**Kick-off: carton palletizing arm**

A food distributor runs its own palletizing lines and pays for every repair. It wants a robot arm on its own stand, with a carton gripper. We expect to build 1,500 a year. The factory cost should stay near €45,000, without the control cabinet, which is a separate project.

What it has to do:
- Carry 150 kg at the tool flange, with the load's centre up to 300 mm ahead of it, and 50 kg of equipment further back on the arm.
- Reach 3.20 m from the column to the wrist, and turn through 340° at 100°/s, three shifts a day.
- Handle cartons whose tops lie 0.3 to 2.0 m above the floor, 1.3 to 2.5 m from the column. Some arrive on their sides and must be stood up.
- Grip cartons of up to 20 kg, from the standard 400 × 300 mm size upward, and place them within 5 mm. A carton must not drop when power or air fails.

What it has to fit:
- Everything fixed to the floor stays within 2.4 × 1.9 m. The whole machine weighs at most 2,200 kg, for the site's fork-lift.
- Tools follow ISO 9409-1-160-11-M12.
- The arm must also suit the operator's existing stands: eight M24 bolts on an 800 mm circle, in pairs 15° apart, and two 25 mm locating holes.
- The hall has 400 V three-phase and air at 6 bar. Cardboard dust is everywhere.

The arm must not sink when power fails, and staff must be able to free a trapped person by hand. Cables wear first, so they have to come out without a motor being removed. Oil must be changed with the machine in place.

We machine and assemble. Our lathes take 1,000 mm between centres, and we can't grind gear teeth after hardening.

---

**Heights and loads**

1. **The stand is 800 mm high.** With the tool pointing down, the cups hang 468 mm below the wrist centre (200 to the flange, 268 of gripper). The wrist therefore works between 0.77 and 2.47 m, and the stand puts the shoulder at 1.58 m, near the middle.

2. **The shoulder is the hard case.** Stretched out, the load's centre lies 3.38 m from the shoulder: 1,472 N × 3.38 m = 4,970 Nm. With the arm's own weight and the 50 kg of equipment I estimate 15,500 Nm.

**Standing cartons up within a small floor area**

3. **Six axes in series.** A gantry would need posts beyond the 3.2 m reach, far outside the floor limit. A four-axis linkage keeps its flange level, so it can't stand a carton up. With axis 2 at its +85° limit, the reach is 320 + 1,280 × sin 85° + √(1,592.5² + 200²) = 3,200 mm.

**Holding the arm without a huge gearbox**

4. **A spring balancer behind the shoulder.** Without it, motor 2 would need 15,500 / (220 × 0.85) = 83 Nm, over twice what the 38 Nm size gives. A counterweight 0.7 m behind would weigh 9,000 / (9.81 × 0.7) = 1,310 kg and break the mass limit. Three nested springs give about 105 N/mm, preloaded by 150 mm and drawn 238 mm further: 41 kN. At a lever of 216 mm that is 8,900 Nm. The inner spring sees most, about 830 MPa, so all three are of 54SiCrV6. Their fatigue life is still to be worked out.

5. **Torque, needed against given:**
- Axis 1: 38 Nm × 119 × 0.83 gives 3,750 Nm rated, 9,800 peak. At an estimated 4,000 kg·m², full speed takes 0.7 s.
- Axis 2: an estimated 6,570 Nm remains after the balancer. The reducer is rated 7,000. With the lower arm at 45°, though, the balancer gives only 24.8 kN × 0.195 m = 4,840 Nm. By the 15,500 above, (15,500 − 5,340) × 0.71 + 5,340 − 4,840 = 7,700 Nm then remains.
- Axis 3: an estimated 5,340 Nm with the forearm level, against 4,900 rated and 12,250 peak.
- Axes 4 and 5: 1,472 N × 0.5 m = 736 Nm from the load, against 1,160 and 1,350.
- Axis 6: 600 Nm holds the load 0.4 m off centre.

Axes 1, 2, 3 and 6 run on their reducers' own bearings. Axis 4 has two taper roller bearings about 360 mm apart. The load puts 1,472 × 2,252 / 359 = 9.2 kN on the front one, of 160 mm bore. Axis 5 has two angular-contact bearings of 100 mm bore.

**Stiff links at a modest price**

6. **Hollow ductile iron castings.** The lower arm is a 320 × 172 mm box with 12 mm walls. Even the full 15,500 Nm bends it to only about 20 MPa, so stiffness decides. Aluminium would need more than twice the section's stiffness for the same sag. Welded arms cost labour on every piece. Sand casting suits 1,500 a year and the price.

7. **The forearm tube is split.** In one piece it would be 1,224 mm long, too long for our lathes. A shaft of 814 mm and an extender of 420 mm over its spigots both fit. The load bends the extender, Ø174 with 8 mm walls, to about 13 MPa.

**A wrist that leaves room for cables**

8. **Motors 5 and 6 sit in the wrist.** Driving them from the elbow needs concentric shafts, which would fill the tube. Their 16.6 kg costs about 425 Nm at the shoulder, and the bore stays free.

9. **Spur trains on axes 4 and 5.** They replace two more costly reducers. Unground flanks need 0.16 mm of backlash a mesh, which gives 4.9 and 6.6 arcmin at the axes. At the cups that is 0.7 and 0.9 mm. Bearing seats and dowel holes are bored in one holding, so no mesh is set by hand.

**Cables that wear and must come out**

10. **The harness runs mostly inside.** It passes the 110 mm tube of axis 1, the lower arm and the 82 mm sleeve of axis 4. Cushioned clips hold it on both sides of each axis that twists it. Motors 5 and 6 have short leads, coupled under the wrist's left cover, so harness and motors part there. The gripper's air hose and lead leave by a hatch, cross axis 5 in an open bight and axis 6 in a rotary union.

**Stopping and releasing**

11. **Every motor has a spring-applied brake.** Six buttons on the frame release them one at a time, and the arm must be propped first. An emergency stop cuts the brakes' own 24 V, so the buttons have a separate line, which the cabinet must feed from a battery. On axis 1 a Ø56 pin of S355 meets a block on the base. At peak torque it carries 9,800 / 0.304 = 32 kN and bends to about 200 MPa. Polyurethane pads and buffers end axes 2, 3 and 5.

**Gripping cartons**

12. **Suction from above.** Clamps need gaps between cartons. Four Ø80 cups at −0.7 bar give 1,400 N. A 20 kg carton swung at 3 m asks about 560 N at a friction of 0.5. The ejector sucks without power, and without air a non-return valve keeps the vacuum until leaks through the cardboard use it up. That may take only seconds, so a 15-litre air tank behind a check valve, in the stand, goes on feeding the ejector. It stays full when the supply is shut, so open its cock before any work on the hoses.

**Making**
- Sand-cast iron, then machined: base, frame, lower arm, arm housing, shaft, extender, wrist and tilt housings, balancer barrel, guide, piston and eye.
- Sand-cast aluminium: two gear covers and the wrist cover, to keep weight off the arm.
- Die-cast aluminium: six motor covers and the balancer's cap, which then need only drilling and paint.
- 16MnCr5, hobbed and case-hardened: all gears and pinions outside the reducers, with seats ground.
- Laser-cut or bent sheet and plate: connector box, covers, hatch, oil pan and gripper plate. No press tools are needed.
- Welded S235: a stand on 120 × 6 mm hollow legs, two bars across its rear rail for the air tank, twelve M20 anchors, and a low frame of 100 mm beams joined to two legs.
- Bought: motors, reducers, bearings, seals, connectors, clips, rotary union, cups, ejector and air tank.

**Assembly**
1. Weld and paint the stand, and screw the air tank to its bars.
2. Build base, reducer 1, frame, cable tube and oil pan, and bolt them to the stand.
3. Fit connector box, reducer 2, motors 1 and 2, then the lower arm.
4. Close the balancer in a press, hang it on its pivots, and fit the eye shaft while a jack holds the piston.
5. Build the upper arm with axes 3 and 4 and hang it on the lower arm. Add the extender.
6. Build the wrist and screw it on.
7. Thread the harness, fit boards and covers, fill the oil, calibrate, and fit the gripper.

For service, each gearbox has at least one screw plug. Axis 1 drains through the stand's top; axis 6 drains when axis 4 turns its plug down. Axes 4 and 5 empty best with their gear covers turned down.

**Check against the brief**
- 150 kg, 300 mm out, with 50 kg on the arm: missed as a continuous hold on axis 3 (5,340 against 4,900 Nm). The rating is a cycle's mean, so real cycles are to be tested. By the same estimates, axes 1, 4, 5 and 6 hold it. Axis 2 misses it at 45°, with 7,700 against 7,000 Nm, so weigh the first arm's pieces and work its torque out again at every angle. If it stays above 7,000, the balancer must give a sixth more. If real cycles average more than 4,900 Nm, axis 3 needs axis 2's larger reducer, with the elbow redrawn to take it. Its extra 45 kg or so puts 45 × 9.81 × 1.28 × sin 45° = 400 Nm on axis 2 at 45°, so the balancer must then give a further 400 / 4,840 = 8%. The model that follows still has the smaller reducer with its elbow, and the balancer of 41 kN.
- Reach: met, 3,200 mm.
- 340° of turn: met, ±170°. 100°/s: to be tested; motor 1 then runs at 1,990 rpm. Three shifts a day: to be tested, once the lives of reducers and bearings are worked out.
- Carton heights and distances: met. The farthest wrist point lies 2,354 mm from the shoulder, of 2,885 available. The nearest lies at 980, and axis 3 folds the arm to 747.
- Standing cartons up: to be tested in the lowest layers near the column. This gripper limits axis 5 to 115°.
- 20 kg grip: to be tested, since −0.7 bar depends on how tight the cardboard is. At that vacuum the cups give 2.5 times the force needed at steady speed. Braking axis 1 at peak torque adds 9,800 / 4,000 × 3 = 7.4 m/s², which leaves about 2.1 times. Holding through a power or air failure: to be tested. The trapped vacuum may last only seconds, and without power the ejector draws air all the time. Falling from 6 to 4 bar, the tank gives 15 × 2 = 30 litres of free air. That is 18 s if the ejector takes 100 litres a minute, so measure what it takes, and whether the tank lasts until the carton is set down or taken off. If not, it must be larger.
- 400 × 300 carton: to be tested. The cups cover 360 × 290, only 5 mm inside each long edge, so the carton must be met that closely. The 380 mm rails reach 40 mm beyond each long edge, so a neighbour more than about 170 mm taller is in the way.
- 5 mm placing: to be tested.
- Floor area: met, 2,120 × 1,703 mm with the plug's hood.
- Mass: not shown. The estimate is 1,845 kg, but the pieces may add up to nearly 2,000 kg, under a tenth below the 2,200 allowed, so weigh the first one.
- Tool flange and bolt pattern: met, with eleven M12 on 160 mm, and eight M24 and two 25 mm pins on 800 mm. Existing stands also need an opening under axis 1's drain and room for the air tank, so ask the operator whether they have them.
- Dust: gearboxes, motors and boards are sealed, but the harness's way is open in several places, such as the connector box's hose window, the lower arm and the forearm's rear end, with cables, hose and mated connectors behind them. To be tested.
- Not sinking: to be tested. The brakes must hold 7,700 / 220 = 35 Nm on motor 2 and 5,340 / 200 = 27 Nm on motor 3, so have the supplier state their torque.
- Hand release: missed, with the power on or off, until the cabinet feeds the buttons' line, for a button releases its brake from that line alone. That line runs from the power socket to the buttons, in two more cores of the brakes' cable. The cabinet must give it a separate supply with a battery, past the emergency stop's contacts. The model that follows doesn't have this supply, and the arm mustn't go into use without it.
- Cables out with motors in place: met for the harness, to be tested for the short leads of motors 5 and 6, which are plugged on before the motors go in. Motor 6's lead bends with axis 5, so it will wear. Both plugs can still be reached. Under the wrist's left cover, motor 5's axis is 368 − 242 = 126 mm from the fork's wall; half the motor and the plug take 65 + 24 = 89, which leaves 37 for screws that need 34. In the fork, motor 6's axis is 95 mm from the left cheek; 45 + 20 = 65 are taken, which leaves 30 for screws that need 28. Try both on the first wrist with an angled key, and see that motor 6's lead draws out past the motor with its connectors on.
- Oil changed in place: met, though 0.4 litres stay in axis 2 by estimate.
- Shop limits: met. The longest turned piece is 814 mm, and no teeth are ground.
- €45,000: not costed, so price every piece before release. Sand castings, spur trains and laser-cut sheet serve it.

Two risks remain. The rotary union is smaller than usual for its bore and must be agreed with a supplier. The first barrels, arm housings and wrist gear covers should be cut open to look for shrinkage.

design.py (build123d, millimetres) builds the pieces and their assembly, and ends with product, the parts list, where each made piece names the folder of its shop programs. Its other words: bodies: what moves as one, the first standing still; joins: how the copies of a body hold; joints: a tree, each at 0 in the pose drawn; loops: pins that close a linkage; couples: gears, screws, belts and cables; springs: their two ends; cables: drawn only; order: each copy with the way it comes from, and how far; show: about six seconds of the product at work; stands: false if it is held, hung or bolted down; mounted: what a wall, door or bench holds; yearly: how many are made in a year; spec: the ratings, loads, sizes and flows of such a product; drives: what moves each axis; tools: tool points with their payload; unit: two parts of one bought reducer or screw; tolerances: datums, sizes and fits that matter, by piece. Part 1 of 6:

FILE: design.py
"""Each link has its own axes: x forward, y to the robot's left and z up at the calibration pose."""

import math
from bisect import bisect
from functools import cache
from itertools import accumulate
from typing import NamedTuple

from build123d import *


class Screws(NamedTuple):
    """A screwed joint. Its plane is the joint face, with z toward the heads."""
    plane: Plane
    m: int
    length: int
    grip: float
    points: tuple
    sink: float = 0  # height of the counterbore over the head's seat
    dowels: tuple = ()
    pin: tuple = (8, 16)  # the dowels' diameter and length
    driven: bool = False  # their holes go right through, so that they can be seen or driven in from the heads' side
    well: float = 0  # diameter of the counterbore, if not the standard one
    slotted: int = 0  # the last dowel only clocks the joint, in a slot: 1 in the piece that the screws pass, -1 in the tapped one

    def on(self, plane):
        return self._replace(plane=plane)


class Seat(NamedTuple):
    """A bored seat that goes down from its plane."""
    plane: Plane
    d: float
    depth: float
    lead: float = 1


class Land(NamedTuple):
    """A face milled flat within an outline of circles."""
    plane: Plane
    outline: tuple
    height: float = 6


class Gear(NamedTuple):
    module: float
    teeth: int
    shift: float = 0
    thin: float = 0.08  # off each tooth, for backlash

    @property
    def r(self):
        return self.module * self.teeth / 2

    @property
    def tip(self):
        return self.r + self.module * (1 + self.shift)


class Motor(NamedTuple):
    side: int
    length: int
    flange: int
    pilot: int
    m: int
    pcd: int
    shaft: int
    shank: tuple  # of its pinion: diameter and length
    pin: int
    bearing: tuple
    seal: tuple  # the shaft's lip seal, DIN 3760: outside and width
    plug: tuple  # length, width, height, and its screws' thread and length
    kg: float


class Reducer(NamedTuple):
    """A cycloidal reducer. Lengths count from the seat of its flange; the output face stands at "out"."""
    od: int
    spigot: int
    bore: int
    carrier: int
    back: int
    flange: int
    out: int
    seal: int
    bearing: int
    case_screws: tuple  # thread, length, grip, count, circle
    out_screws: tuple  # thread, count in each of three groups, degrees apart, circle
    ratio: float


def polar(r, angle, start=(0, 0)):
    return start[0] + r * math.cos(math.radians(angle)), start[1] + r * math.sin(math.radians(angle))


def bolt_circle(d, count, first=0):
    return tuple(polar(d / 2, first + 360 * k / count) for k in range(count))


def corners(w, h, x=0, y=0):
    return tuple((x + i * w / 2, y + j * h / 2) for i, j in ((1, 1), (-1, 1), (-1, -1), (1, -1)))


def oblong(w, h, r, x=0, y=0):
    """The corner circles of a rounded rectangle."""
    return tuple((*c, r) for c in corners(w - 2 * r, h - 2 * r, x, y))


def spot(d):
    return ((0, 0, d / 2),)


def in_line(*circles):
    """Circles in a row, as a belt meets them on its way there and back."""
    return (*circles, *circles[-2:0:-1])


def facing(way, x=0, y=0, z=0):
    """The plane through a point that looks along an axis; upright ones have their y up."""
    normal, across = {"+X": ((1, 0, 0), (0, 1, 0)), "-X": ((-1, 0, 0), (0, -1, 0)), "+Y": ((0, 1, 0), (-1, 0, 0)),
                      "-Y": ((0, -1, 0), (1, 0, 0)), "+Z": ((0, 0, 1), (1, 0, 0)), "-Z": ((0, 0, -1), (1, 0, 0))}[way]
    return Plane((x, y, z), across, normal)


def shifted(plane, x=0, y=0, z=0):
    return Plane(plane.from_local_coords((x, y, z)), plane.x_dir, plane.z_dir)


def flipped(plane):
    return Plane(plane.origin, plane.x_dir, -plane.z_dir)


def belt_arcs(circles, inset=0):
    """Centre, radius, first and last angle of each arc of a belt laid anticlockwise round circles (x, y, r)."""
    leave = [math.degrees(math.atan2(b[1] - a[1], b[0] - a[0]) - math.acos((a[2] - b[2]) / math.dist(a[:2], b[:2])))
             for a, b in zip(circles, (*circles[1:], circles[0]))]
    return [(c[:2], c[2] - inset, leave[k - 1], leave[k - 1] + (leave[k] - leave[k - 1]) % math.copysign(360, c[2]))
            for k, c in enumerate(circles)]


def belt(circles, inset=0):
    """That belt as a wire; a negative radius makes a hollow corner."""
    if len(circles) == 1:
        return Wire.make_circle(circles[0][2] - inset, Plane((*circles[0][:2], 0)))
    arcs, edges = [[polar(r, t, c) for t in (a, (a + b) / 2, b)] for c, r, a, b in belt_arcs(circles, inset)], []
    for arc, after in zip(arcs, arcs[1:] + arcs[:1]):
        edges += [Edge.make_three_point_arc(*arc), Edge.make_line(arc[2], after[0])]
    return Wire(edges)


def along_rim(circles, inset, runs):
    """Points on a belt, to the millimetre, so far round from its first arc's middle."""
    rim, (_, r, a, b) = belt(circles, inset), belt_arcs(circles, inset)[0]
    first = r * math.radians(b - a) / 2
    return tuple((round(p.X), round(p.Y)) for p in (rim @ ((first + run) / rim.length % 1) for run in runs))


def round_rim(circles, inset, count):
    """The same at even steps, half a step to each side of that middle."""
    return along_rim(circles, inset, [belt(circles, inset).length * (k + 0.5) / count for k in range(count)])


def rim_screws(plane, m, length, grip, outline, inset, count, sink, dowels=()):
    points = round_rim(outline, inset, count)
    return Screws(plane, m, length, grip, tuple(p for k, p in enumerate(points) if k not in dowels), sink,
                  tuple(points[k] for k in dowels), slotted=1 if dowels else 0)


def motor_screws(motor, plane):
    length = {6: 20, 8: 25, 12: 35}[motor.m]
    return Screws(plane, motor.m, length, motor.flange, bolt_circle(motor.pcd, 4, 45))


def case_screws(reducer, plane):
    m, length, grip, count, d = reducer.case_screws
    return Screws(plane, m, length, grip, bolt_circle(d, count, 180 / count))


def out_screws(reducer, plane, length, grip, sink=0):
    m, count, step, d = reducer.out_screws
    points = tuple(polar(d / 2, post + step * (k - (count - 1) / 2)) for post in POSTS for k in range(count))
    return Screws(plane.offset(reducer.out), m, length, grip, points, sink, (polar(d / 2, POSTS[0] + step * (count + 1) / 2),), driven=True, slotted=1)


def datum(way, x=0, y=0, z=0):
    """A reamed hole for the calibration gauge."""
    return Screws(facing(way, x, y, z), 6, 0, 0, (), dowels=((0, 0),), pin=(6, 16))


# ---- Axes
SHOULDER_X, SHOULDER_Z, LOWER_ARM, ELBOW_RISE, FOREARM, FLANGE_X = 320, 780, 1280, 200, 1592.5, 200
POSE = {1: 54, 2: 1, 3: 1, 4: 0, 5: 88, 6: 90}
RANGE = {1: (-170, 170), 2: (-65, 85), 3: (-180, 70), 4: (-300, 300), 5: (-130, 130), 6: (-360, 360)}
SPEED = {1: 100, 2: 90, 3: 90, 4: 170, 5: 120, 6: 190}
PAYLOAD_KG = 150

# ---- Shop sizes
DRAFT, STOCK, WEB, THIN_WALL = 1.5, 3, 10, 8
PILOT_PLAY, PLAY, SNUG, PRESS = 0.12, 0.04, 0.016, 0.04  # off the shaft: large pilots, close fits; on it: k5 seats, press fits
TIGHT, SHIM = 0.07, 0.5  # on the shaft: shrunk wheels and bushes; the shims that set the bearings are picked from 0.3 to 0.7
SLOT_PLAY = 2  # a dowel's slot is this much longer than wide
EDGE_BREAK, DEBURR = 1, 0.3  # open rims are chamfered on plates and machined faces, and brushed on sheet and sawn ends
RUBBER, FOAM = (2, 1.6), (3, 2)  # gaskets: as cut, and as squeezed
RING_LEAD = (5, 14)  # length and angle of the cone over which an O-ring enters its bore
PITCH = {3: 0.5, 4: 0.7, 5: 0.8, 6: 1, 8: 1.25, 10: 1.5, 12: 1.75, 16: 2, 24: 3, 36: 2}
CLEAR = {3: 3.2, 4: 4.5, 5: 5.5, 6: 6.6, 8: 9, 10: 11, 12: 13.5, 16: 17.5, 24: 26}
SINK = {5: 10, 6: 11, 8: 15, 10: 18, 12: 20, 16: 26, 24: 48}
HEAD = {3: (5.5, 2.5), 4: (7, 3), 5: (8.5, 4), 6: (10, 5), 8: (13, 6), 10: (16, 8), 12: (18, 10), 16: (24, 14)}  # ISO 4762: head, key
PLUG_M, PLUG_PITCH, PLUG_L, PLUG_TAP, PLUG_HEAD, PLUG_SPOT = 12, 1.5, 12, 16, 17, 20  # oil plugs, ISO 9974

# ---- Motors and reducers
LARGE = Motor(180, 296, 18, 130, 12, 215, 40, (28, 60), 8, (80, 18), (55, 7), (44, 72, 34, 4, 40), 27)
LONG = Motor(130, 280, 13, 110, 8, 145, 30, (22, 50), 6, (62, 16), (47, 7), (44, 40, 24, 4, 30), 16)
SHORT = LONG._replace(length=205, kg=12)
SMALL = Motor(90, 172, 10, 70, 6, 100, 20, (12, 28), 4, (42, 12), (35, 7), (32, 30, 20, 3, 25), 4.6)
PILOT_H, NOSE, PIN_AT = 10, 22, 15  # pilot, shaft end and cross pin, from the flange's face
LIP_GRIP = 0.5  # a seal's lip is this much smaller than its shaft
MOTOR_WALL, CAP_H, CAP_WALL, CAP_FOOT, PLUG_BACK, PLUG_NOSE = 12, 20, 3, 4, 23, 10
RV1 = Reducer(560, 476, 448, 410, 35, 70, 115, 12, 26, (12, 50, 30, 24, 520), (16, 6, 10, 364), 37.3)
RV2 = Reducer(395, 350, 330, 296, 60, 35, 70, 10, 30, (12, 55, 35, 24, 374), (16, 7, 13, 250), 220)
RV3 = Reducer(325, 282, 264, 236, 50, 30, 60, 10, 27, (10, 45, 30, 24, 305), (16, 6, 15, 200), 200)
RV6 = Reducer(184, 146, 134, 114, 22, 20, 55, 7, 14, (8, 35, 20, 16, 166), (10, 3, 28, 78), 121)
POSTS, CRANKS = (90, 210, 330), (30, 150, 270)  # a carrier's posts and crankshafts
RECESS, SPIGOT_H, THROW = 5, 18, 1.5  # the carrier's pilot, the case's pilot, the cranks' eccentricity
MOTOR_GAP = {2: 114, 3: 110, 6: 58}  # from a reducer's seat to its motor's

# ---- Gears
PINION_1, CENTRE_GEAR = (Gear(3, count, thin=0.14) for count in (30, 96))
MOTOR_PINION_4, WHEEL_4, PINION_4, GEAR_4 = Gear(2, 14, 0.3), Gear(2, 106, -0.3), Gear(3, 14, 0.3), Gear(3, 90, -0.3)
MOTOR_PINION_5, WHEEL_A, PINION_A = Gear(2, 17), Gear(2, 88), Gear(2.5, 18)
WHEEL_B, PINION_B, GEAR_5 = Gear(2.5, 82), Gear(3, 18), Gear(3, 74)
# Nothing is set at assembly: bearing seats and dowel holes are bored in one holding, in each case and in its cover.
# A mesh has 0.16 of backlash and so bears 0.22 of radial error (axis 1: 0.28 and 0.38); seats, pilots and the quench take up to 0.16 (0.26).
# That is 4.9 arcmin on axis 4 and 6.6 on axis 5. The flanks are not ground after hardening
GEAR_WALL, INNER_ROW, OUTER_ROW, GEAR_SPLIT, GEAR_ROOF = 24, (26, 56), (58, 80), 56, 83  # from the motor's seat
CAST_FLOOR, LAY_BOSS_R = INNER_ROW[0] - STOCK - 1, 39  # a gear case's floor is left as cast
LAY_BEARING, LAY_SEAT_D, LAY_COLLAR_D, KEY = (20, 42, 15), 35, 31, (10, 8, 18)  # bearing 32004, whose cone passes the next wheel's teeth; DIN 6885 key
KEY_DEPTH, KEYWAY_TO = 5, 20.8
LAY_CUP, LAY_RIBS = (12, 32.8, 14), (26, 32)  # ISO 355: the cup's width, least bore and contact angle; the cone's two ribs
LAY_RELIEF = (35, 1.5)  # behind a bearing, so that its seat touches the outer ring only
SHIMS = {"Lay": (34, 41.8), "Rear": (140.2, 152), "Fork": (100.2, 110)}  # behind the bearings of those names

# ---- Pedestal and floor beams
PEDESTAL_H, PEDESTAL_X, TOP_SIDE, TOP_T, TOP_SEAT = 800, -50, 880, 49, 1
LEG, LEG_WALL, LEG_PITCH, FOOT_T, LOW_RAIL_Z = 120, 6, 740, 20, 250
GUSSET, GUSSET_T, GUSSET_NIB, VENT_D = 180, 12, 20, 8
ANCHOR_D, ANCHOR_AT, ANCHOR_PITCH, ANCHOR_EDGE = 22, 115, 110, 50  # three M20 floor anchors stand outside each leg, under open air
BEAM, BEAM_WALL, BEAM_Y, INNER_BEAM_Y, BEAM_X, CROSS_X = 100, 4, 1010, 640, (-640, 1030), 650
LEG_L, RAIL_L = PEDESTAL_H - TOP_T - FOOT_T, LEG_PITCH - LEG
TIE_X = PEDESTAL_X - LEG_PITCH / 2
SIDE_BEAM_L, CROSS_BEAM_L, INNER_BEAM_L = BEAM_X[1] - BEAM_X[0], 2 * BEAM_Y - BEAM, CROSS_X - TIE_X - BEAM
TIE_L = BEAM_Y - (BEAM + LEG_PITCH + LEG) / 2
TOP_HOLE_D, TOP_CORNER = 400, 15
# The air tank lies on two bars, which are welded across the low rail at the back
TANK_D, TANK_L, TANK_AXIS_Z, TANK_X = 206, 510, 143, PEDESTAL_X - 300
TANK_BAR, TANK_FOOT = (260, 40, 10), (254, 40, 3)
TANK_SCREWS = Screws(Plane.XY, 8, 12, TANK_FOOT[2], corners(230, 300))
TANK_PORTS = (-123, 60, TANK_AXIS_Z), (-123, -60, TANK_AXIS_Z)  # in, through the check valve, and out

# ---- Base
BASE_R, BASE_CLEAR, FOOT_H, FOOT_R, BOLT_CIRCLE, BOLT_SPREAD = 294, 14, 50, 56, 800, 7.5
FEET = (45, 135, 225, 315)
BASE_BOLTS = Screws(Plane.XY, 24, 100, 49, tuple(polar(BOLT_CIRCLE / 2, a + da) for a in FEET for da in (-BOLT_SPREAD, BOLT_SPREAD)), 4)
WASHER_T = 4
LOCATORS, LOCATOR = tuple(polar(BOLT_CIRCLE / 2, a) for a in FEET[::2]), (25, 18, 12, 20)  # both ends with their lengths; pressed, not screwed
GEARBOX_1 = facing("+Z", z=135)
# The oil pan shuts gearbox 1 from below: an O-ring seals it to the base, and the cable tube turns in its lip seal
PAN_D, PAN_T, PAN_RING_D, PAN_SEAL, PAN_HOLE_D = 536, 15, 492, (120, 150, 12), 132
PAN_SCREWS = Screws(facing("-Z", z=GEARBOX_1.origin.Z - RV1.back - 4), 8, 30, PAN_T, bolt_circle(514, 12, 15), 0, (polar(257, 0), polar(257, 150)),
                    slotted=1)
DRAIN_1 = facing("+Z", 0, -150, PAN_T), PAN_T + 6  # in the pan, reached through the pedestal's top
TUNNEL = (200, 62, 57)  # the harness's way into the base: width, height, centre
BACK_X, BOX_X, LID_X, BOX_W, BOX_Z, BOX_T, LID_T, BACK_T = -390, -595, -627, 580, (12, 200), 2, 3, 24
BOX_LIP, LID_LIP, WINDOW = 24, 20, (184, 148, 93)  # the hose window: width, height, centre
POWER_AT, SIGNAL_AT, POWER_CUT, SIGNAL_D = (-155, 103), (-228, 56), (36, 113), 24
SOCKET_SCREWS = Screws(facing("-X", BOX_X, *POWER_AT), 4, 16, 5, corners(32, 130))  # bulkhead housing of size 24B
SHELL, SHELL_ROOM, SHELL_GLAND = (64, 144, 40), (56, 118, 36), (56, 12, -20)  # shuts the socket's back; its gland's diameter, length and place
STRAP_L, SEAM_GAP = 72, 0.1  # a strap doubles each side of the box where it hangs on the base
BOX_SCREW_X, BOX_SCREW_Z, BOX_SCREW_PITCH = BACK_X + BACK_T / 2, 105, 120
BOX_SCREWS = [Screws(facing(way, BOX_SCREW_X, side * BOX_W / 2, BOX_SCREW_Z), 6, 16, 2 * BOX_T, bolt_circle(BOX_SCREW_PITCH, 2, 90))
              for way, side in (("+Y", 1), ("-Y", -1))]
LID_SCREWS = Screws(facing("+Z", BOX_SCREW_X, 0, BOX_Z[1]), 6, 12, LID_T, ((0, -250), (0, -90), (0, 90), (0, 250)))
LIP_SCREWS = LID_SCREWS.on(facing("+Z", BOX_X + 14, 0, BOX_Z[1]))
EARTH_SCREW, EARTH_LUG_L = Screws(facing("-X", BACK_X, -230, 100), 6, 10, 1, ((0, 0),)), 24  # on bare metal
STOP_R, STOP_D, STOP_Z, STOP_BLOCK_Z = 304, 56, (212, 338), 258
STOP_BLOCK_X, STOP_BLOCK, STOP_BUTTRESS = -289, (64, 44), (84, 80)  # their front face; length and width of each
BUTTRESS_WALL = 20  # it is cored from the tunnel
STOP_SHANK, STOP_BOSS_D, STOP_BOSS_TOP = 80, 92, 450  # the pin's length in the frame's boss
STOP_SLEEVE = (44, 52)  # diameter and length of the nose over which the pin's soft sleeve is stretched

# ---- Frame
FRAME_Z, DECK_Z, SKIRT_R, DECK_R, FRAME_WALL, FRAME_PARTING = GEARBOX_1.origin.Z + RV1.out - RECESS, 340, 240, 262, 13, -20
FRAME_SCREWS = out_screws(RV1, GEARBOX_1, 160, 134, 16)
FRAME_SCREWS = FRAME_SCREWS._replace(plane=Plane(FRAME_SCREWS.plane.origin, (-1, 0, 0), (0, 0, -1)), dowels=(polar(190, POSTS[0]),), slotted=-1)
FRAME_RING_D = 400  # the O-ring between carrier and frame, outside their screws, which stand in oil
SLEEVE_D, SLEEVE_FLANGE, CENTRE_GEAR_W, JOURNAL = 180, (216, 117, 129), 28, (122, 140, 165, 162)
CENTRE_SCREWS = Screws(GEARBOX_1.offset(SLEEVE_FLANGE[2]), 8, 40, CENTRE_GEAR_W, bolt_circle(200, 8))
MOTOR_1_ANGLE = 136
MOTOR_1 = Plane((*polar(PINION_1.r + CENTRE_GEAR.r, MOTOR_1_ANGLE), 395), (*polar(1, MOTOR_1_ANGLE - 90), 0), (0, 0, 1))
GEARBOX_2 = facing("-Y", SHOULDER_X, -30, SHOULDER_Z)
MOTOR_2 = facing("+Y", SHOULDER_X, GEARBOX_2.origin.Y + MOTOR_GAP[2], SHOULDER_Z)
DRUM_L, DRUM_RIM_R = 170, 188  # from the gearbox's seat to the rim round motor 2
TUBE_SCREWS = Screws(facing("+Z", z=DECK_Z + 6), 6, 16, 6, tuple(polar(70, a) for a in range(20, 300, 54)))  # clear of the horn above
TUBE_L, TUBE_BORE, TUBE_FLANGE = 268, 110, 154
TUBE_SLEEVE, TUBE_NOSE = (PAN_SEAL[0] - TIGHT, PAN_SEAL[0] + 0.5, 16), 6  # the pan's seal runs on this sleeve, behind a nose of 15 degrees
PIVOT, CRANK_R, CRANK_ANGLE = (-349, -194, 638), 222, 192  # the balancer's pivot, and its eye on the lower arm
LUG_GAP, LUG_T, PIVOT_D, PIVOT_STEP_D, PIVOT_HEAD = 382, 46, 50, 60, (90, 12)
LUG_FACES = [facing(way, PIVOT[0], PIVOT[1] + side * (LUG_GAP / 2 + LUG_T), PIVOT[2]) for way, side in (("+Y", 1), ("-Y", -1))]
PIVOT_SCREWS = [Screws(face.offset(-PIVOT_HEAD[1]), 6, 16, 5.5, bolt_circle(75, 3, 90), 7) for face in LUG_FACES]
LIFT_HOLES = [Screws(LUG_FACES[1], 16, 20, 0, ((16, -82), (63, -82), (43, -143), (90, -143))),
              Screws(facing("+Y", 235, 230, 605), 16, 18, 0, ((-45, 0), (45, 0)))]  # for fork-lift pockets
POCKET = Land(facing("+Y", 225, 200, 465), oblong(160, 216, 70), 36)
POCKET_RIM, BOARD_COVER_T = 18, 2
BOARD_COVER_SCREWS = Screws(POCKET.plane, 5, 12, FOAM[1] + BOARD_COVER_T, (*corners(142, 70), (0, 99), (0, -99)))
BOARD, BOARD_T, BOARD_Y, STANDOFF_H, SPACER_H = (80, 110), 1.6, 14, 12, 12
BOARD_HOLES = corners(BOARD[0] - 10, BOARD[1] - 10)
BUTTONS, BUTTON_HOLE = tuple((x, y) for y in (36, -36) for x in (-18, 0, 18)), 13
BOARD_PLUGS = {**{n: (34 if n < 4 else -34, 29 * ((n - 1) % 3 - 1)) for n in range(1, 7)}, "link": (-12, 44), "battery": (16, 44), "brakes": (0, -48)}
BRAKE_PLUG_X, CABLE_WINDOW = 24, Land(facing("-X", 130, 62, 480), spot(63), 70)
ENTRY_AT, ENTRY_PORTS, SIGNAL_CABLE_D = 26, tuple((x, y) for y in (-15, -5, 5, 15) for x in (-5, 5)), 6
BATTERY, BATTERY_Y, BATTERY_PITCH = (52, 20, 36), -60, 62
HORN_R, HORN_Y = (205, 246), -104
PAD, PAD_SCREWS = (70, 30, 22), Screws(Plane.XY, 6, 16, 5, ((-24, 0), (24, 0)), 17)  # stops of axes 2 and 3: 17 MPa at rated torque
LUG_2_ANGLE, LUG_2_HALF, LUG_2_END, LUG_DRAFT, PAD_2_R, PAD_2_Y = 73, 70, -32, 1.1, 222, -70
STOP_SCREW = facing("-Y", STOP_R, -STOP_BOSS_D / 2, STOP_Z[1] + 50)

# ---- Lower arm
ARM_PARTING, ARM_WALL, HUB_T, HUB_2_D, HUB_2_RIM_Y = -232, 12, 30, 356, -268
HUB_2 = facing("-Y", y=GEARBOX_2.origin.Y)
GEARBOX_3 = facing("-Y", y=-135)
HUB_3 = shifted(GEARBOX_3, 0, LOWER_ARM)
ARM_2_SCREWS, ARM_3_SCREWS = out_screws(RV2, HUB_2, 55, HUB_T), out_screws(RV3, HUB_3, 55, HUB_T)
# height; rear and front edge; left and right face; where the rear and the front chamfer meet the right face
ARM_ROWS = [(40, -166, 172, -112, -264, -112, 140), (150, -132, 226, -118, -272, -50, 174),
            (290, -102, 232, -127, -312, 14, 172), (600, -109, 211, -162, -334, 12, 151),
            (980, -134, 181, -198, -346, -24, 122), (1100, -143, 171, -202, -318, -68, 119),
            (1262, -147, 147, -203, -310, -108, 116)]
ARM_OVALS, OVAL = ((68, 600), (42, 822)), (70, 104)
# Raised pads with an M12 hole, for a hose pack's brackets: place, length and slant
DRESS = [((34, -311, 252), 52, 75), ((115, -306, 230), 52, 75), ((34, -333, 473), 56, 0), ((101, -344, 694), 30, 0),
         ((3, -340, 1046), 44, 90), ((82, -340, 1046), 44, 90)]
DRESS_PADS, DRESS_W = [facing("-Y", *at) for at, _, _ in DRESS], 30
BLANKING_SCREWS = [Screws(facing("+Y", -12, y, z), 8, 10, 0, ((0, 0),)) for y, z in ((-157, 538), (-173, 684))]  # shut two more such holes on the left
EAR_GAP, EAR_T, EAR_R, EYE_SHAFT_D = 68, 30, 46, 40
EYE_STACK, EYE_STEP_D, EYE_SPIGOT = 62, 60, 13  # the shaft's step clamps spacers and inner ring on a milled pad of the far ear
LUG_3_HALF, LUG_3_END, PAD_3_R, PAD_3_Y, HORN_3_END = 30, -165, 212, -183, -70

# ---- Balancer, along z from its pivot
BARREL_D, BARREL_BORE, BARREL_Z, BARREL_FLANGE, END_PLATE_T = 345, 327, (-148, 338, 372), (390, 23), 15
ROD_D, ROD_Z, ROD_THREAD, GUIDE_D, GUIDE_Z, BUSH = 70, -124, (36, 45), 120, (150, 388), (75, 50)
BUSH_PLAY, WIPER = 0.06, (ROD_D, 80, 7)  # the bushes' bores are this much over size once they are pressed in
PISTON_D, PISTON_Z, SPRING_WALL_Z, PRELOAD = 286, -146, 336, 150  # let go, the piston lands on the end plate with the eye 3 clear of the wiper
# wire, outside, active coils, seat on the piston. Together 16 kN with the arm upright and 41 kN at full stroke
SPRINGS = {"Outer spring": (27, 292, 5.5, -128), "Middle spring": (21, 220, 7.5, -124), "Inner spring": (16, 160, 10.5, -120)}
SPRING_GRADE = "54SiCrV6, 1950 MPa"  # ground silicon-chrome bar, coiled hot, hardened and tempered
LIP_H, LIP_T, LIP_PLAY = 14, 6, 1.5  # the lips that keep the springs 9 apart at both ends
EYE_R, EYE_W, EYE_NECK, EYE_BEARING, EYE_SEAL = 58, 56, 105, (40, 90, 33), (50, 68, 8)
EYE_RECESS, BOSS_GAP, PIVOT_BUSH = (90, 36), 6, (55, 25, 65, 2.5)  # the bush: outside, length, and its flange
END_SCREWS = Screws(facing("-Z", z=BARREL_Z[0]), 10, 25, 5, bolt_circle(360, 12, 15), 10)
CAP_SCREWS = Screws(END_SCREWS.plane.offset(END_PLATE_T), 6, 12, 4, bolt_circle(150, 6))
END_HOLE_D, REAR_CAP = 120, (168, 20)
GUIDE_SCREWS = Screws(facing("+Z", z=BARREL_Z[2]), 10, 25, 6, bolt_circle(150, 6), 10)
PISTON_SCREWS = Screws(facing("-Z", z=ROD_Z), 12, 45, ROD_Z - PISTON_Z, bolt_circle(44, 6))

# ---- Arm housing and axis 4
MOTOR_3 = Plane((0, GEARBOX_3.origin.Y + MOTOR_GAP[3], 0), (1, 0, 0), (0, 1, 0))
TRAIN_4 = facing("-X", -154, 0, ELBOW_RISE)
LAY_4_ANGLE = 165
LAY_4 = polar(GEAR_4.r + PINION_4.r, LAY_4_ANGLE)
MOTOR_4_AT = polar(WHEEL_4.r + MOTOR_PINION_4.r, 220, LAY_4)
MOTOR_4 = Plane(TRAIN_4.from_local_coords(MOTOR_4_AT), (0, 0, -1), (1, 0, 0))
CASE_4 = ((0, 0, 163), (*LAY_4, 134), (-250, -48, 88), (-150, -120, 60))
CASE_4_RIM, COVER_4_H = 23, 86
COVER_4_SCREWS = rim_screws(TRAIN_4.offset(GEAR_SPLIT), 8, 35, 20, CASE_4, 12, 16, 70, (3, 11))
HOUSING_FRONT, FRONT_BEARING, REAR_BEARING, SHAFT_SEAL = 240, (160, 220, 38), (140, 190, 32), (190, 220, 15)
FRONT_BEARING_X, REAR_BEARING_X = 180, -176
# along the tube; half width; bottom and top; fullness
HOUSING_ROWS = [(-165, 126, 78, 346, 3), (-100, 108, 99, 330, 3.2), (100, 106, 99, 326, 3.2), (200, 120, 84, 322, 2.2)]
LOAD_PADS = Screws(facing("+Z", z=338), 12, 18, 0, corners(190, 110))  # for 50 kg of equipment
LOAD_RIB, LOAD_RIB_SUNK = (190, 14), 4  # joins each pair of them
SIDE_PAD, SIDE_PAD_SIZE = Screws(facing("-Y", 192, -134, 230), 6, 10, 0, ((0, -22), (0, 22))), (36, 76)  # for a hose pack's bracket
SHAFT_BACK, SHAFT_BORE, TUBE_D, TUBE_FLANGE_D, TUBE_PILOT, GEAR_4_PILOT = -186, 92, 190, 240, 170, 6
WRIST_L, EXTENDER_L, EXTENDER_D, EXTENDER_FLANGE = 555, 410, 174, 26
SHAFT_FRONT = FOREARM - WRIST_L - EXTENDER_L
GEAR_4_SCREWS = Screws(facing("-Z", z=SHAFT_BACK), 10, 30, 13, bolt_circle(117, 12, 15))
TUBE_JOINT = Screws(Plane.XY, 12, 45, EXTENDER_FLANGE, bolt_circle(212, 12, 15), 0, (polar(106, 90),), driven=True)
SLEEVE_L, SLEEVE_GRIP, SLEEVE_BORE, SLEEVE_SEAL = 144, 34, 82, (90, 110, 12)
SHAFT_SLEEVE = (TUBE_D - 0.15, TUBE_D + 0.5, 20)  # under the front seal
GUIDE_RING_D, GUIDE_RING_T = 156, 3
GUIDE_RING_SCREWS = Screws(COVER_4_SCREWS.plane.offset(COVER_4_H + 3), 5, 12, GUIDE_RING_T, bolt_circle(140, 4, 45))
HATCH, HATCH_T, HATCH_RIM = in_line((42, 0, 56), (-26, 0, 56), (-72, 0, 28)), 3, 16
HATCH_SCREWS = Screws(Plane((-96, 0, 394), (0, 0, 1), (-1, 0, 0)), 5, 12, FOAM[1] + HATCH_T, ((90, 0), (8, 48), (-92, 0), (8, -48)))
GROMMET, GROMMET_SQUEEZE, GROMMET_WEB, HOSE_D = (20, 23), 0.2, 1, 8  # its hole and its rim, how far its neck is squeezed, and what parts its ports
TUBE_PAD = Screws(facing("-X", -TUBE_FLANGE_D / 2 - 2, 0, 608), 8, 12, 0, ((0, 0),))  # for a hose pack's bracket

# ---- Wrist, from the wrist centre
TRAIN_5 = facing("-Y", y=-94)
LAY_B = (-GEAR_5.r - PINION_B.r, 0)
LAY_A = (LAY_B[0] - WHEEL_B.r - PINION_A.r, 0)
MOTOR_5_AT = (LAY_A[0] - WHEEL_A.r - MOTOR_PINION_5.r, 0)
MOTOR_5 = Plane(TRAIN_5.from_local_coords(MOTOR_5_AT), (1, 0, 0), (0, 1, 0))
CASE_5, CASE_5_RIM, COVER_5_H = in_line((0, 0, 145), (*LAY_B, 137), (*LAY_A, 121), (-388, 0, 80)), 26, 49
CROWN_5 = in_line((0, 0, 78), (*LAY_B, 72), (*LAY_A, 62), (-378, 0, 44))
# Round the cover's rim, to each side from its nose: the screws, and the small holes between close pairs of them, for two dowels and two jacking screws
COVER_5_RUNS, COVER_5_SMALL, COVER_5_INSET = (58, 114, 170, 228, 276, 332, 428, 494, 560, 610, 652), (142, 678), 13
COVER_5_SCREWS = Screws(TRAIN_5.offset(GEAR_SPLIT), 8, 25, 11, along_rim(CASE_5, COVER_5_INSET, (
    0, *COVER_5_RUNS, belt(CASE_5, COVER_5_INSET).length / 2, *(-run for run in COVER_5_RUNS[::-1]))), 36,
    along_rim(CASE_5, COVER_5_INSET, (COVER_5_SMALL[0], -COVER_5_SMALL[1])), driven=True, slotted=1)
JACKING_HOLES = along_rim(CASE_5, COVER_5_INSET, (-COVER_5_SMALL[0], COVER_5_SMALL[1]))
FLANGE_HOLE = Screws(Plane((16 - WRIST_L, *polar(TUBE_FLANGE_D / 2, 210)), (1, 0, 0), (0, *polar(1, 210))), 6, 10, 0, ((0, 0),))  # for a hose pack's bracket
FORK_HALF, THROAT_R, TILT_HALF, TILT_BEARING = 95, 230, 92, (100, 140, 20)
FORK_SEAL, WEAR_SLEEVE, HUB_RING_D = (110, 140, 12), (110, 110.56, 15.5), 92
COLLAR, GEAR_5_RECESS = (158, 13), (190, 14)  # diameter and height of the seal's seat, and of its room in the gear
STOP_5_ANGLE, STOP_5_HALF = RANGE[5][1] + 2, 18  # where the flange of reducer 6 meets the dampers
DAMPER = (30, 22, 8, 16)  # diameter, height, thread, stud
CHEEK, CHEEK_RIM, CHEEK_Y, WRIST_COVER_H = ((0, 0, 125), (368, 0, 116)), 20, 140, 36
CHEEK_SCREWS = rim_screws(facing("+Y", y=CHEEK_Y), 6, 20, RUBBER[1] + 8, CHEEK, 10, 12, 28)
# along the arm; half height; right and left side; fullness
WRIST_ROWS = [(-530, 116, -116, 116, 2), (-490, 120, -126, 124, 2.4), (-420, 126, -140, 131, 3.4),
              (-300, 128, -142, 132, 3.8), (-170, 116, -142, 132, 3.8)]
HUB_RECESS, TRUNNION_BORE, TRUNNION_FLANGE = 4, 44, (110, 8)
# The screws' friction carries 1,790 N m; the three dowels alone bear the peak of 2,200 N m, at 200 MPa of shear.
# Once the screws are tight, a carbide reamer sizes the dowels' holes through gear and housing together
GEAR_5_SCREWS = Screws(facing("-Y", y=HUB_RECESS - TILT_HALF), 10, 65, 51, tuple(polar(36, a + da) for a in POSTS for da in (-32, 0, 32)), 11,
                       tuple(polar(33, a) for a in CRANKS), (12, 28), True)
TRUNNION_SCREWS = Screws(facing("+Y", y=TILT_HALF - HUB_RECESS), 8, 40, 29, bolt_circle(74, 6, 30), 9)
GEARBOX_6 = facing("+X", 118)
MOTOR_6 = Plane((GEARBOX_6.origin.X - MOTOR_GAP[6], 0, 0), (0, 1, 0), (-1, 0, 0))
TILT_BACK, TILT_LUG = -72, (48, 102, 22, 100)  # the lug under the tilting body: from and to along x, half width, depth
DISC_SCREWS = out_screws(RV6, GEARBOX_6, 25, 10, 11)
DISC_D, DISC_T, DISC_PILOT = 200, 18, (100, 6)  # ISO 9409-1-160-11-M12
TOOL_HOLES = bolt_circle(160, 12, 90)  # the first is the dowel's
SHIELD, SHIELD_T, SHIELD_WING = (120, 56), 1.5, 18
SHIELD_SCREWS = Screws(Plane((0, -SHORT.side / 2, 100), (0, 0, 1), (0, -1, 0)), 5, 8, SHIELD_T, ((-50, 0), (50, 0)))

# ---- Gripper, along z from the tool flange
ADAPTER_H, ADAPTER_FLANGE, ADAPTER_WAIST, ADAPTER_BORE = 55, (190, 14), 80, 40
ADAPTER_SCREWS = Screws(Plane.XY, 12, 30, ADAPTER_FLANGE[1], TOOL_HOLES[1::2], 0, TOOL_HOLES[:1], (12, 16))
PROFILE, FRAME_L, FRAME_W, PLATE_L, PLATE_T, PLATE_CORNER = 30, 380, 310, 160, 10, 8
PLATE_SCREWS = Screws(facing("+Z", z=ADAPTER_H), 8, 25, PLATE_T, bolt_circle(60, 6, 30))
RAIL_Z, RAIL_PITCH = ADAPTER_H + PLATE_T, FRAME_W - PROFILE
WIDE_WASHER = {6: (6.4, 18, 1.6), 8: (8.4, 24, 2)}  # ISO 7093: they bridge the rails' slots
RAIL_SCREWS = Screws(facing("+Z", z=RAIL_Z), 6, 40, PROFILE + WIDE_WASHER[6][2], corners(110, RAIL_PITCH))
CUP_PITCH, STEM_D, STEM_PORT, STEM_L, STEM_M, STEM_ENDS, CUP = 210, 16, (24, 30), 135, 8, (42, 10), (80, 38)
CROSS_RAIL_L, CROSS_RAIL_X = FRAME_W - 2 * PROFILE, (FRAME_L - PROFILE) / 2
EJECTOR, EJECTOR_Y = (90, 26, 40), 85
EJECTOR_SCREWS = Screws(RAIL_SCREWS.plane, 5, 50, EJECTOR[2], ((-36, EJECTOR_Y), (36, EJECTOR_Y)))
# A swivel on the adapter's neck takes air and signals across axis 6. Its rotor is screwed to the gripper's plate; its stator has a fork
# that floats on an arm of the tilting body, and a lug for the hose's clip
SWIVEL_D, ROTOR_D, SWIVEL_Z, SWIVEL_TAB_Z, SWIVEL_LUG_R = 136, 104, (23, 50), (28, 31), 112
SWIVEL_INLET, SWIVEL_OUTLET, OUTLET_D = (-76, 0, 40), (-47, 0), 18
SWIVEL_SCREWS = Screws(PLATE_SCREWS.plane, 4, 20, PLATE_T, bolt_circle(94, 3))
TORQUE_ARM_T, TORQUE_ARM_FOOT = 4, (74, 92, 42)  # the foot's radii and angle; it lies under two of reducer 6's screws
TORQUE_ARM = [(92, 16, 10), (102, 34, 6), (120, 46, 10), (120, 100, 4), (103, 100, 4), (103, 41.5, 2), (84, 41.5, 6), (74, 30, 6)]  # round the turning disc
CASE_6_SCREWS = case_screws(RV6, GEARBOX_6)
TORQUE_ARM_SCREWS = CASE_6_SCREWS._replace(points=CASE_6_SCREWS.points[:2], grip=RV6.flange + TORQUE_ARM_T)

# ---- The lines of the harness: each motor's power (P) and signal (S) cable, the boards' link and supply, the gripper's air and lead
LINE_D = {"P1": 12, "P2": 12, "P3": 12, "P4": 10, "P5": 10, "P6": 8, "air": HOSE_D, "earth": 6,
          **dict.fromkeys(("S1", "S2", "S3", "S4", "S5", "S6", "link", "brakes", "lead"), SIGNAL_CABLE_D)}
# The angle at which each lies in each kind of clip. Packed so, they measure 33.9, 29.5, 22 and 18.1 across, and the cushions squeeze them
STRANDS = {"Base": {"P1": 147, "P2": 227, "P3": 15, "P4": 318, "P5": 90, "P6": 276, "brakes": 55, "lead": 187, "link": 297, "air": 80},
           "Harness": {"P3": 200, "P4": 319, "P5": 90, "P6": 267, "S3": 132, "S4": 162, "S5": 225, "S6": 47, "air": 11, "lead": 191},
           "Gear case": {"P5": 114, "P6": 281, "S5": 226, "S6": 46, "air": 351, "lead": 182},
           "Wrist": {"P5": 123, "P6": 303, "S5": 225, "S6": 20}}
CORE_R = {("Base", "link"): 4, ("Base", "air"): 3, ("Harness", "P3"): 3}  # these lie inside; the others lie against the cushion
# Motors 5 and 6 have short leads, which the harness meets in couplings under the wrist's cover. Motor 6's are 16 across, and pass its 20 mm way
# Size, height, the side of its clip's screw, and the way along x that the harness enters
COUPLINGS = {"P5": ("M17", -62, -1, -1), "S5": ("M12", -36, 1, -1), "P6": ("M12", 42, 1, 1), "S6": ("M12", 20, -1, 1)}
COUPLING_X, COUPLING_ENDS = -185, (-50, 30)

# ---- Cushioned clips (DIN 3016): bore, width, strap, screw to centre; and the seat of each, with x from the screw toward the cables
CLIP = {"Base": (33, 20, 2, 36), "Harness": (29, 20, 2, 32), "Gear case": (21, 20, 2, 28), "Branch": (23, 20, 2, 28), "Wrist": (18, 15, 2, 22),
        "Twin": (14, 15, 2, 18), "Hose": (8, 15, 2, 18), "M12": (16, 15, 2, 18), "M17": (21, 15, 2, 22)}
CLIP_SCREW = Screws(Plane.XY, 6, 10, 2, ((0, 0),))
BASE_CLIP = Plane((BACK_X, -112, TUNNEL[2] + CLIP["Base"][3]), (0, 0, -1), (-1, 0, 0))
BOX_CLIP = Plane((BOX_X, -103, 40), (0, 1, 0), (-1, 0, 0))  # takes the hose's pull at the window
FRAME_CLIP, BRANCH_CLIP = Plane((82, -160, 385), (*polar(1, 30), 0), (0, 0, 1)), Plane((52, 105, 385), (-1, 0, 0), (0, 0, 1))
ARM_CLIPS = [Plane((x, y, z), (1, 0, 0), (0, 1, 0)) for (x, z), y in zip(ARM_OVALS, (-300, -306))]
HOUSING_CLIPS = [facing("-Z", 186, 0, 64), Plane((-182, 150, 12), (*polar(1, 135), 0), (0, 0, -1))]
POST_L, POST_AT = 85, (50, -CLIP["Wrist"][3])  # a post under the hatch holds the wrist's cables on axis 4
POST_SCREW = Screws(HATCH_SCREWS.plane.offset(FOAM[1]), 6, 12, HATCH_T, (POST_AT,))
TUBE_CLIP = Plane(POST_SCREW.plane.from_local_coords((*POST_AT, -POST_L)), POST_SCREW.plane.y_dir, -POST_SCREW.plane.z_dir)
CHEEK_FLOOR_Y = GEAR_WALL - TRAIN_5.origin.Y
CHEEK_CLIP = Plane((-90, CHEEK_FLOOR_Y, 68), (0, 0, -1), (0, 1, 0))
COUPLING_CLIPS = {line: Plane((COUPLING_X - way * sum(COUPLING_ENDS) / 2, CHEEK_FLOOR_Y, z + side * CLIP[kind][3]), (0, 0, -side), (0, 1, 0))
                  for line, (kind, z, side, way) in COUPLINGS.items()}
CHEEK_SEATS = [CHEEK_CLIP, *COUPLING_CLIPS.values()]
FLANGE_CLIP, COVER_CLIP = (Plane(p, (0, 0, 1), (0, -1, 0)) for p in ((16 - WRIST_L, -TUBE_FLANGE_D / 2 - 4, 0), (-90, -205, -18)))
SWIVEL_CLIP = Plane((-SWIVEL_LUG_R, -CLIP["Twin"][3], SWIVEL_TAB_Z[1]), (0, 1, 0), (0, 0, 1))

# ---- Calibration: with an axis at zero, the holes on its two links line up and take a two-pin gauge
DATUMS = {"Base": [datum("+Y", 0, BASE_R + 1, 110)],
          "Frame": [datum("+Y", 0, SKIRT_R, 265), datum("+X", SHOULDER_X + 212, -15, SHOULDER_Z)],
          "Lower arm": [datum("+X", 175, -104), datum("-X", -153, -196, LOWER_ARM)],
          "Arm housing": [datum("-X", -168, -120), datum("+Y", 225, 130, ELBOW_RISE)],
          "Arm shaft": [datum("+X", TUBE_D / 2 + 6, 0, 275)],
          "Wrist housing": [datum("+Z", 0, 108, CHEEK[0][2] + 1)],
          "Tilt housing": [datum("+Z", z=83), datum("+Z", 108, 0, RV6.od / 2 - 1)],
          "Turning disc": [datum("+Y", 0, DISC_D / 2, FLANGE_X - DISC_SCREWS.plane.origin.X - DISC_T / 2)]}

# ---- Holes by which the large castings are screwed down for machining: the mouth of each, and its length
CLAMP_D = 9
PLATE_CLAMPS = [(facing("+Z", *p, TOP_SEAT), TOP_T + 2) for p in bolt_circle(500, 4)]
BASE_CLAMPS = [*((facing("+Z", *polar(335, a), FOOT_H), 40) for a in FEET), *((facing("-X", BACK_X - 6, y, 172), 34) for y in (-170, 170))]
HORN_CLAMPS = [polar(side * 113, LUG_2_ANGLE - limit + 90, polar(196, LUG_2_ANGLE - limit, (SHOULDER_X, SHOULDER_Z))) for limit, side in zip(RANGE[2], (1, -1))]
FRAME_CLAMPS = [*((facing("+Z", *polar(250, a), DECK_Z), 62) for a in (88, 102, 262, 300, 338)), (facing("+Y", 72, 196, 400), 28),
                (facing("-Y", -150, -432, 415), 56), *((facing("-Y", x, HORN_Y, z), 12 - HORN_Y) for x, z in HORN_CLAMPS)]
ARM_CLAMPS = [(facing(way, x, y, z), 40) for x, z, left, right in ((90, 400, -130, -332), (48, 960, -186, -356)) for way, y in (("+Y", left), ("-Y", right))]
# the arm housing's lie in the middle of its horns, clear of where the pads strike
HOUSING_CLAMPS = [(facing("+X", 240, -180, 22), 82), (facing("+X", 120, -180, 168), 72), (facing("-Y", 206, -196, 6), 130), (facing("-Y", 180, -196, 30), 166)]
WRIST_CLAMPS = [*((facing(way, -498, y, z), 44) for z in (-30, 30) for way, y in (("+Y", 125), ("-Y", -125))), *((facing("+X", -220, 0, z), 32) for z in (-50, 50))]
CUP_PLUG_D, CUP_PLUG_H, CUP_PLUG_SUNK = CLAMP_D + 0.2, 3.5, 7  # the wrist's are shut with plugs

# ---- Oil plugs: the spot face of each, and how deep it is drilled
# Axis 2 drains through the drum's rim, as low in its sump as the boards' box leaves room for
DRAIN_2_AT, DRAIN_2_Y = polar(178, 297, (SHOULDER_X, SHOULDER_Z)), GEARBOX_2.origin.Y + DRUM_L - 5
FRAME_PORTS = [(facing("+Z", 150, -150, DECK_Z - 1), 24), (facing("+Y", SHOULDER_X, 85, SHOULDER_Z + 125), 34),
               (facing("+Y", DRAIN_2_AT[0], DRAIN_2_Y, DRAIN_2_AT[1]), 34)]
HOUSING_PORTS = [(facing("+Y", 0, -23, -108), 42), (facing("+Y", 108, -23, 20), 42)]
COVER_4_PORTS = [(facing("+Z", -100, 105, COVER_4_H - 1), 20), (facing("+Z", -100, -112, COVER_4_H - 1), 20)]
COVER_5_PORTS = [(facing("+Z", -205, 36, COVER_5_H - 2), 26), (facing("+Z", -44, -96, 34), 20)]
TILT_PORTS = [(facing("+Z", 86, 0, 88), 30)]  # fills, and drains when axis 4 turns it down


# ---- Shapes that several pieces use

def outline(points):
    """A face inside corners (x, y); a third number rounds the corner, or chamfers it if negative."""
    edges, ends = [], []
    for before, corner, after in zip((points[-1], *points), points, (*points[1:], points[0])):
        at, size = Vector(corner[:2]), corner[2] if len(corner) > 2 else 0
        a, b = (Vector(before[:2]) - at).normalized(), (Vector(after[:2]) - at).normalized()
        half = math.radians(a.get_angle(b)) / 2
        leg = size / math.tan(half) if size > 0 else -size
        ends.append((at + a * leg, at + (a + b).normalized() * size * (1 / math.sin(half) - 1) if size > 0 else None, at + b * leg))
    for (start, middle, end), (following, _, _) in zip(ends, ends[1:] + ends[:1]):
        if (end - start).length > 1e-6:
            edges.append(Edge.make_line(start, end) if middle is None else Edge.make_three_point_arc(start, middle, end))
        if (following - end).length > 1e-6:
            edges.append(Edge.make_line(end, following))
    return Face(Wire(edges))


def turned(profile, plane=Plane.XY):
    """The solid that a profile of (radius, z) sweeps about the plane's z."""
    return plane * Solid.revolve(Plane.XZ * outline(profile), 360, Axis.Z)


def rod(plane, d, z0, z1):
    return Solid.make_cylinder(d / 2, z1 - z0, plane.offset(z0))


def prism(plane, circles, z0, z1, inset=0):
    return Solid.extrude(plane.offset(z0) * Face(belt(circles, inset)), plane.z_dir * (z1 - z0))


def drafted(plane, circles, z0, z1, parting=None, true_at=None, edge=(0, 0), inset=0, draft=DRAFT):
    """A block on a belt of circles that narrows away from the parting, with its two end edges rounded."""
    parting = z0 if parting is None else parting
    true_at = parting if true_at is None else true_at
    levels = [z0, parting, z1] if z0 < parting < z1 else [z0, z1]
    lean = math.tan(math.radians(draft))
    solid = Solid.make_loft([Plane.XY.offset(z) * belt(circles, inset + lean * (abs(z - parting) - abs(true_at - parting)))
                             for z in levels], True)
    for z, radius in zip((z0, z1), edge):
        if radius:
            solid = solid.fillet(radius, [e for e in solid.edges() if abs(e.center().Z - z) < 0.01])
    return plane * solid


def dome(plane, circles, steps):
    """A smooth crown on a belt of circles, through steps (height, inset)."""
    return Solid.make_loft([plane.offset(z) * belt(circles, inset) for z, inset in even(steps, 12)])


def even(rows, count):
    """Rows at even steps, on curves that pass through the given ones and never overshoot them."""
    steps = [math.hypot(b[0] - a[0], max(abs(v - u) for u, v in zip(a[1:], b[1:]))) for a, b in zip(rows, rows[1:])]
    rates = [[(v - u) / h for u, v in zip(a, b)] for a, b, h in zip(rows, rows[1:], steps)]
    slopes = [rates[0], *([2 * p * q / (p + q) if p * q > 0 else 0 for p, q in zip(a, b)] for a, b in zip(rates, rates[1:])), rates[-1]]
    out = []
    for i in range(count):
        s, k = i * sum(steps) / (count - 1), 0
        while k < len(steps) - 1 and s > steps[k]:
            s, k = s - steps[k], k + 1
        t, h = s / steps[k], steps[k]
        out.append([(1 + 2 * t) * (1 - t) ** 2 * a + t * (1 - t) ** 2 * h * p + t * t * (3 - 2 * t) * b + t * t * (t - 1) * h * q
                    for a, b, p, q in zip(rows[k], rows[k + 1], slopes[k], slopes[k + 1])])
    return out


def full_section(x, z0, z1, y0, y1, n):
    """An outline across x, parted at y = 0 and drafted from there. n: 2 an ellipse, 4 nearly square."""
    z, half, edges = (z0 + z1) / 2, (z1 - z0) / 2, []
    for wide in (y1, y0):
        lean = math.tan(math.radians(DRAFT)) * abs(wide)
        turns = [k * math.pi / 400 for k in range(401)]
        rise = [math.sin(t) ** (2 / n) if 0 < k < 400 else 0 for k, t in enumerate(turns)]
        fine = [Vector(x, wide * r, z + (half - lean * r) * math.copysign(abs(math.cos(t)) ** (2 / n), math.cos(t)))
                for t, r in zip(turns, rise)]
        run = [0, *accumulate((b - a).length for a, b in zip(fine, fine[1:]))]
        spots = [(bisect(run, s := run[-1] * k / 12) - 1, s) for k in range(1, 12)]
        points = [fine[0], *(fine[i] + (fine[i + 1] - fine[i]) * ((s - run[i]) / (run[i + 1] - run[i])) for i, s in spots), fine[-1]]
        ways = [Vector(0, way * wide, -lean).normalized() * (run[-1] / 12) for way in (1, -1)]
        edges.append(Edge.make_spline(points, ways, parameters=list(range(13)), scale=False))
    return Wire(edges)

def octagon(motor):
    """The corner circles of a motor's body, whose corners are cut away for its flange screws."""
    r, flat, cut = motor.side / 9, motor.side / 2, motor.pcd / 2 - HEAD[motor.m][0] / 2 - 1.5
    a, b = flat - r, (cut - r) * math.sqrt(2) - (flat - r)
    return tuple((x, y, r) for x, y in ((a, b), (b, a), (-b, a), (-a, b), (-a, -b), (-b, -a), (b, -a), (a, -b)))


def tooth_face(gear):
    """The outline that a 20 degree hob leaves, with a tooth on +x."""
    m, z, r, angle = gear.module, gear.teeth, gear.r, math.radians(20)
    base, deep = r * math.cos(angle), m * (1.25 - gear.shift)
    half = m * (math.pi / 4 + gear.shift * math.tan(angle)) - gear.thin / 2
    corner = half + deep * math.tan(angle)

    def flank(radius):
        pressure, run = math.acos(min(base / radius, 1)), math.sqrt(max(radius ** 2 - (r - deep) ** 2, 0))
        involute = half / r + math.tan(angle) - angle - math.tan(pressure) + pressure
        fillet_curve = corner / r - abs(math.atan2(run, r - deep) - run / r)
        form = math.hypot(r - deep, deep / math.tan(angle))
        return math.degrees(involute if radius >= form else fillet_curve)

    radii = [r - deep + 2.25 * m * f for f in (0, 0.03, 0.12, 0.3, 0.52, 0.76, 1)]
    edges = []
    for k in range(z):
        middle, step = 360 * k / z, 360 / z
        up, down = ([Vector(polar(q, middle + side * flank(q))) for q in radii[::-side]] for side in (-1, 1))
        edges += [Edge.make_spline(up), Edge.make_three_point_arc(up[-1], polar(radii[-1], middle), down[0]), Edge.make_spline(down),
                  Edge.make_three_point_arc(down[-1], polar(radii[0], middle + step / 2), polar(radii[0], middle + step - flank(radii[0])))]
    return Face(Wire(edges))


def thread_depth(screws):
    """How deep a joint's holes are tapped, and drilled."""
    tap = math.ceil(screws.length - screws.grip + 1.5 * PITCH[screws.m])
    return tap, math.ceil(tap + 2 * PITCH[screws.m])


def point_of(d):
    """The height of a 140 degree drill's point."""
    return d / 2 * math.tan(math.radians(20))


def stop_horn(lug_angle, lug_half, side):
    """The outline of the horn that a pad meets when its lug stands at that angle; side: 1 if the horn lies anticlockwise."""
    face = lug_half + PAD[2] + 2
    ends = [(HORN_R[1] - 10, 10), (HORN_R[0] - 70, 10), (HORN_R[0] - 87, 44), (HORN_R[0] - 67, 66)]  # its heel is blunt, so that it fills
    return tuple((*polar(side * (face + y), lug_angle + 90, polar(x, lug_angle)), 10) for x, y in ends[::-side])


# ---- Features, cut into the part that is being built

def cut(*solids):
    add(list(solids), mode=Mode.SUBTRACT)


def drilled(plane, points, profile):
    tool = turned(profile)
    return [shifted(plane, *p) * tool for p in points]


def sink_d(screws):
    return screws.well or SINK[screws.m]


def dowel_depth(screws):
    return screws.pin[1] / 2 + 1


def dowel_slot(screws):
    """The mouth of the last dowel's slot, with y toward the first dowel, or toward the pilot's centre where there is only one."""
    *_, first, last = (screws.plane.from_local_coords(p) for p in ((0, 0), *screws.dowels))
    out = -screws.slotted * screws.plane.z_dir
    return Plane(last, (first - last).cross(out), out)


def dowel_holes(screws, side):
    through = screws.driven and side > 0
    r, depth = screws.pin[0] / 2, screws.grip + screws.sink + 1 if through else dowel_depth(screws)
    profile = [(0, -1), (r, -1), (r, depth), (r - 0.1, depth), (r - 0.1, depth + 0.5), (0, depth + 0.5 + point_of(2 * r - 0.2))]
    holes = drilled(screws.plane, screws.dowels, [(x, side * z) for x, z in profile])
    if side == screws.slotted:
        sighted = through and len(holes) == 1  # a carrier's dowel needs a shallow slot only, and is seen through the hole behind it
        slot = prism(dowel_slot(screws), ((0, -SLOT_PLAY / 2, r), (0, SLOT_PLAY / 2, r)), -(dowel_depth(screws) if sighted else depth), 1)
        holes[-1] = slot + holes[-1] if sighted else slot
    return holes


def tap_holes(*joints):
    """The tapped side of screwed joints, with their dowel holes."""
    tools = []
    for screws in joints:
        (tap, drill), r, core = thread_depth(screws), screws.m / 2, screws.m - PITCH[screws.m]
        profile = [(0, 1), (r, 1), (r, -tap), (core / 2, -tap), (core / 2, -drill), (0, -drill - point_of(core))]
        tools += drilled(screws.plane, screws.points, profile) + dowel_holes(screws, -1)
    cut(*tools)


def clear_holes(*joints):
    """The side of screwed joints that the screws pass, with counterbores and dowel holes."""
    tools = []
    for screws in joints:
        r, top = CLEAR[screws.m] / 2, screws.grip + screws.sink + 1
        head = [(r, screws.grip), (sink_d(screws) / 2, screws.grip), (sink_d(screws) / 2, top)] if screws.sink else [(r, top)]
        tools += drilled(screws.plane, screws.points, [(0, -1), (r, -1), *head, (0, top)]) + dowel_holes(screws, 1)
    cut(*tools)
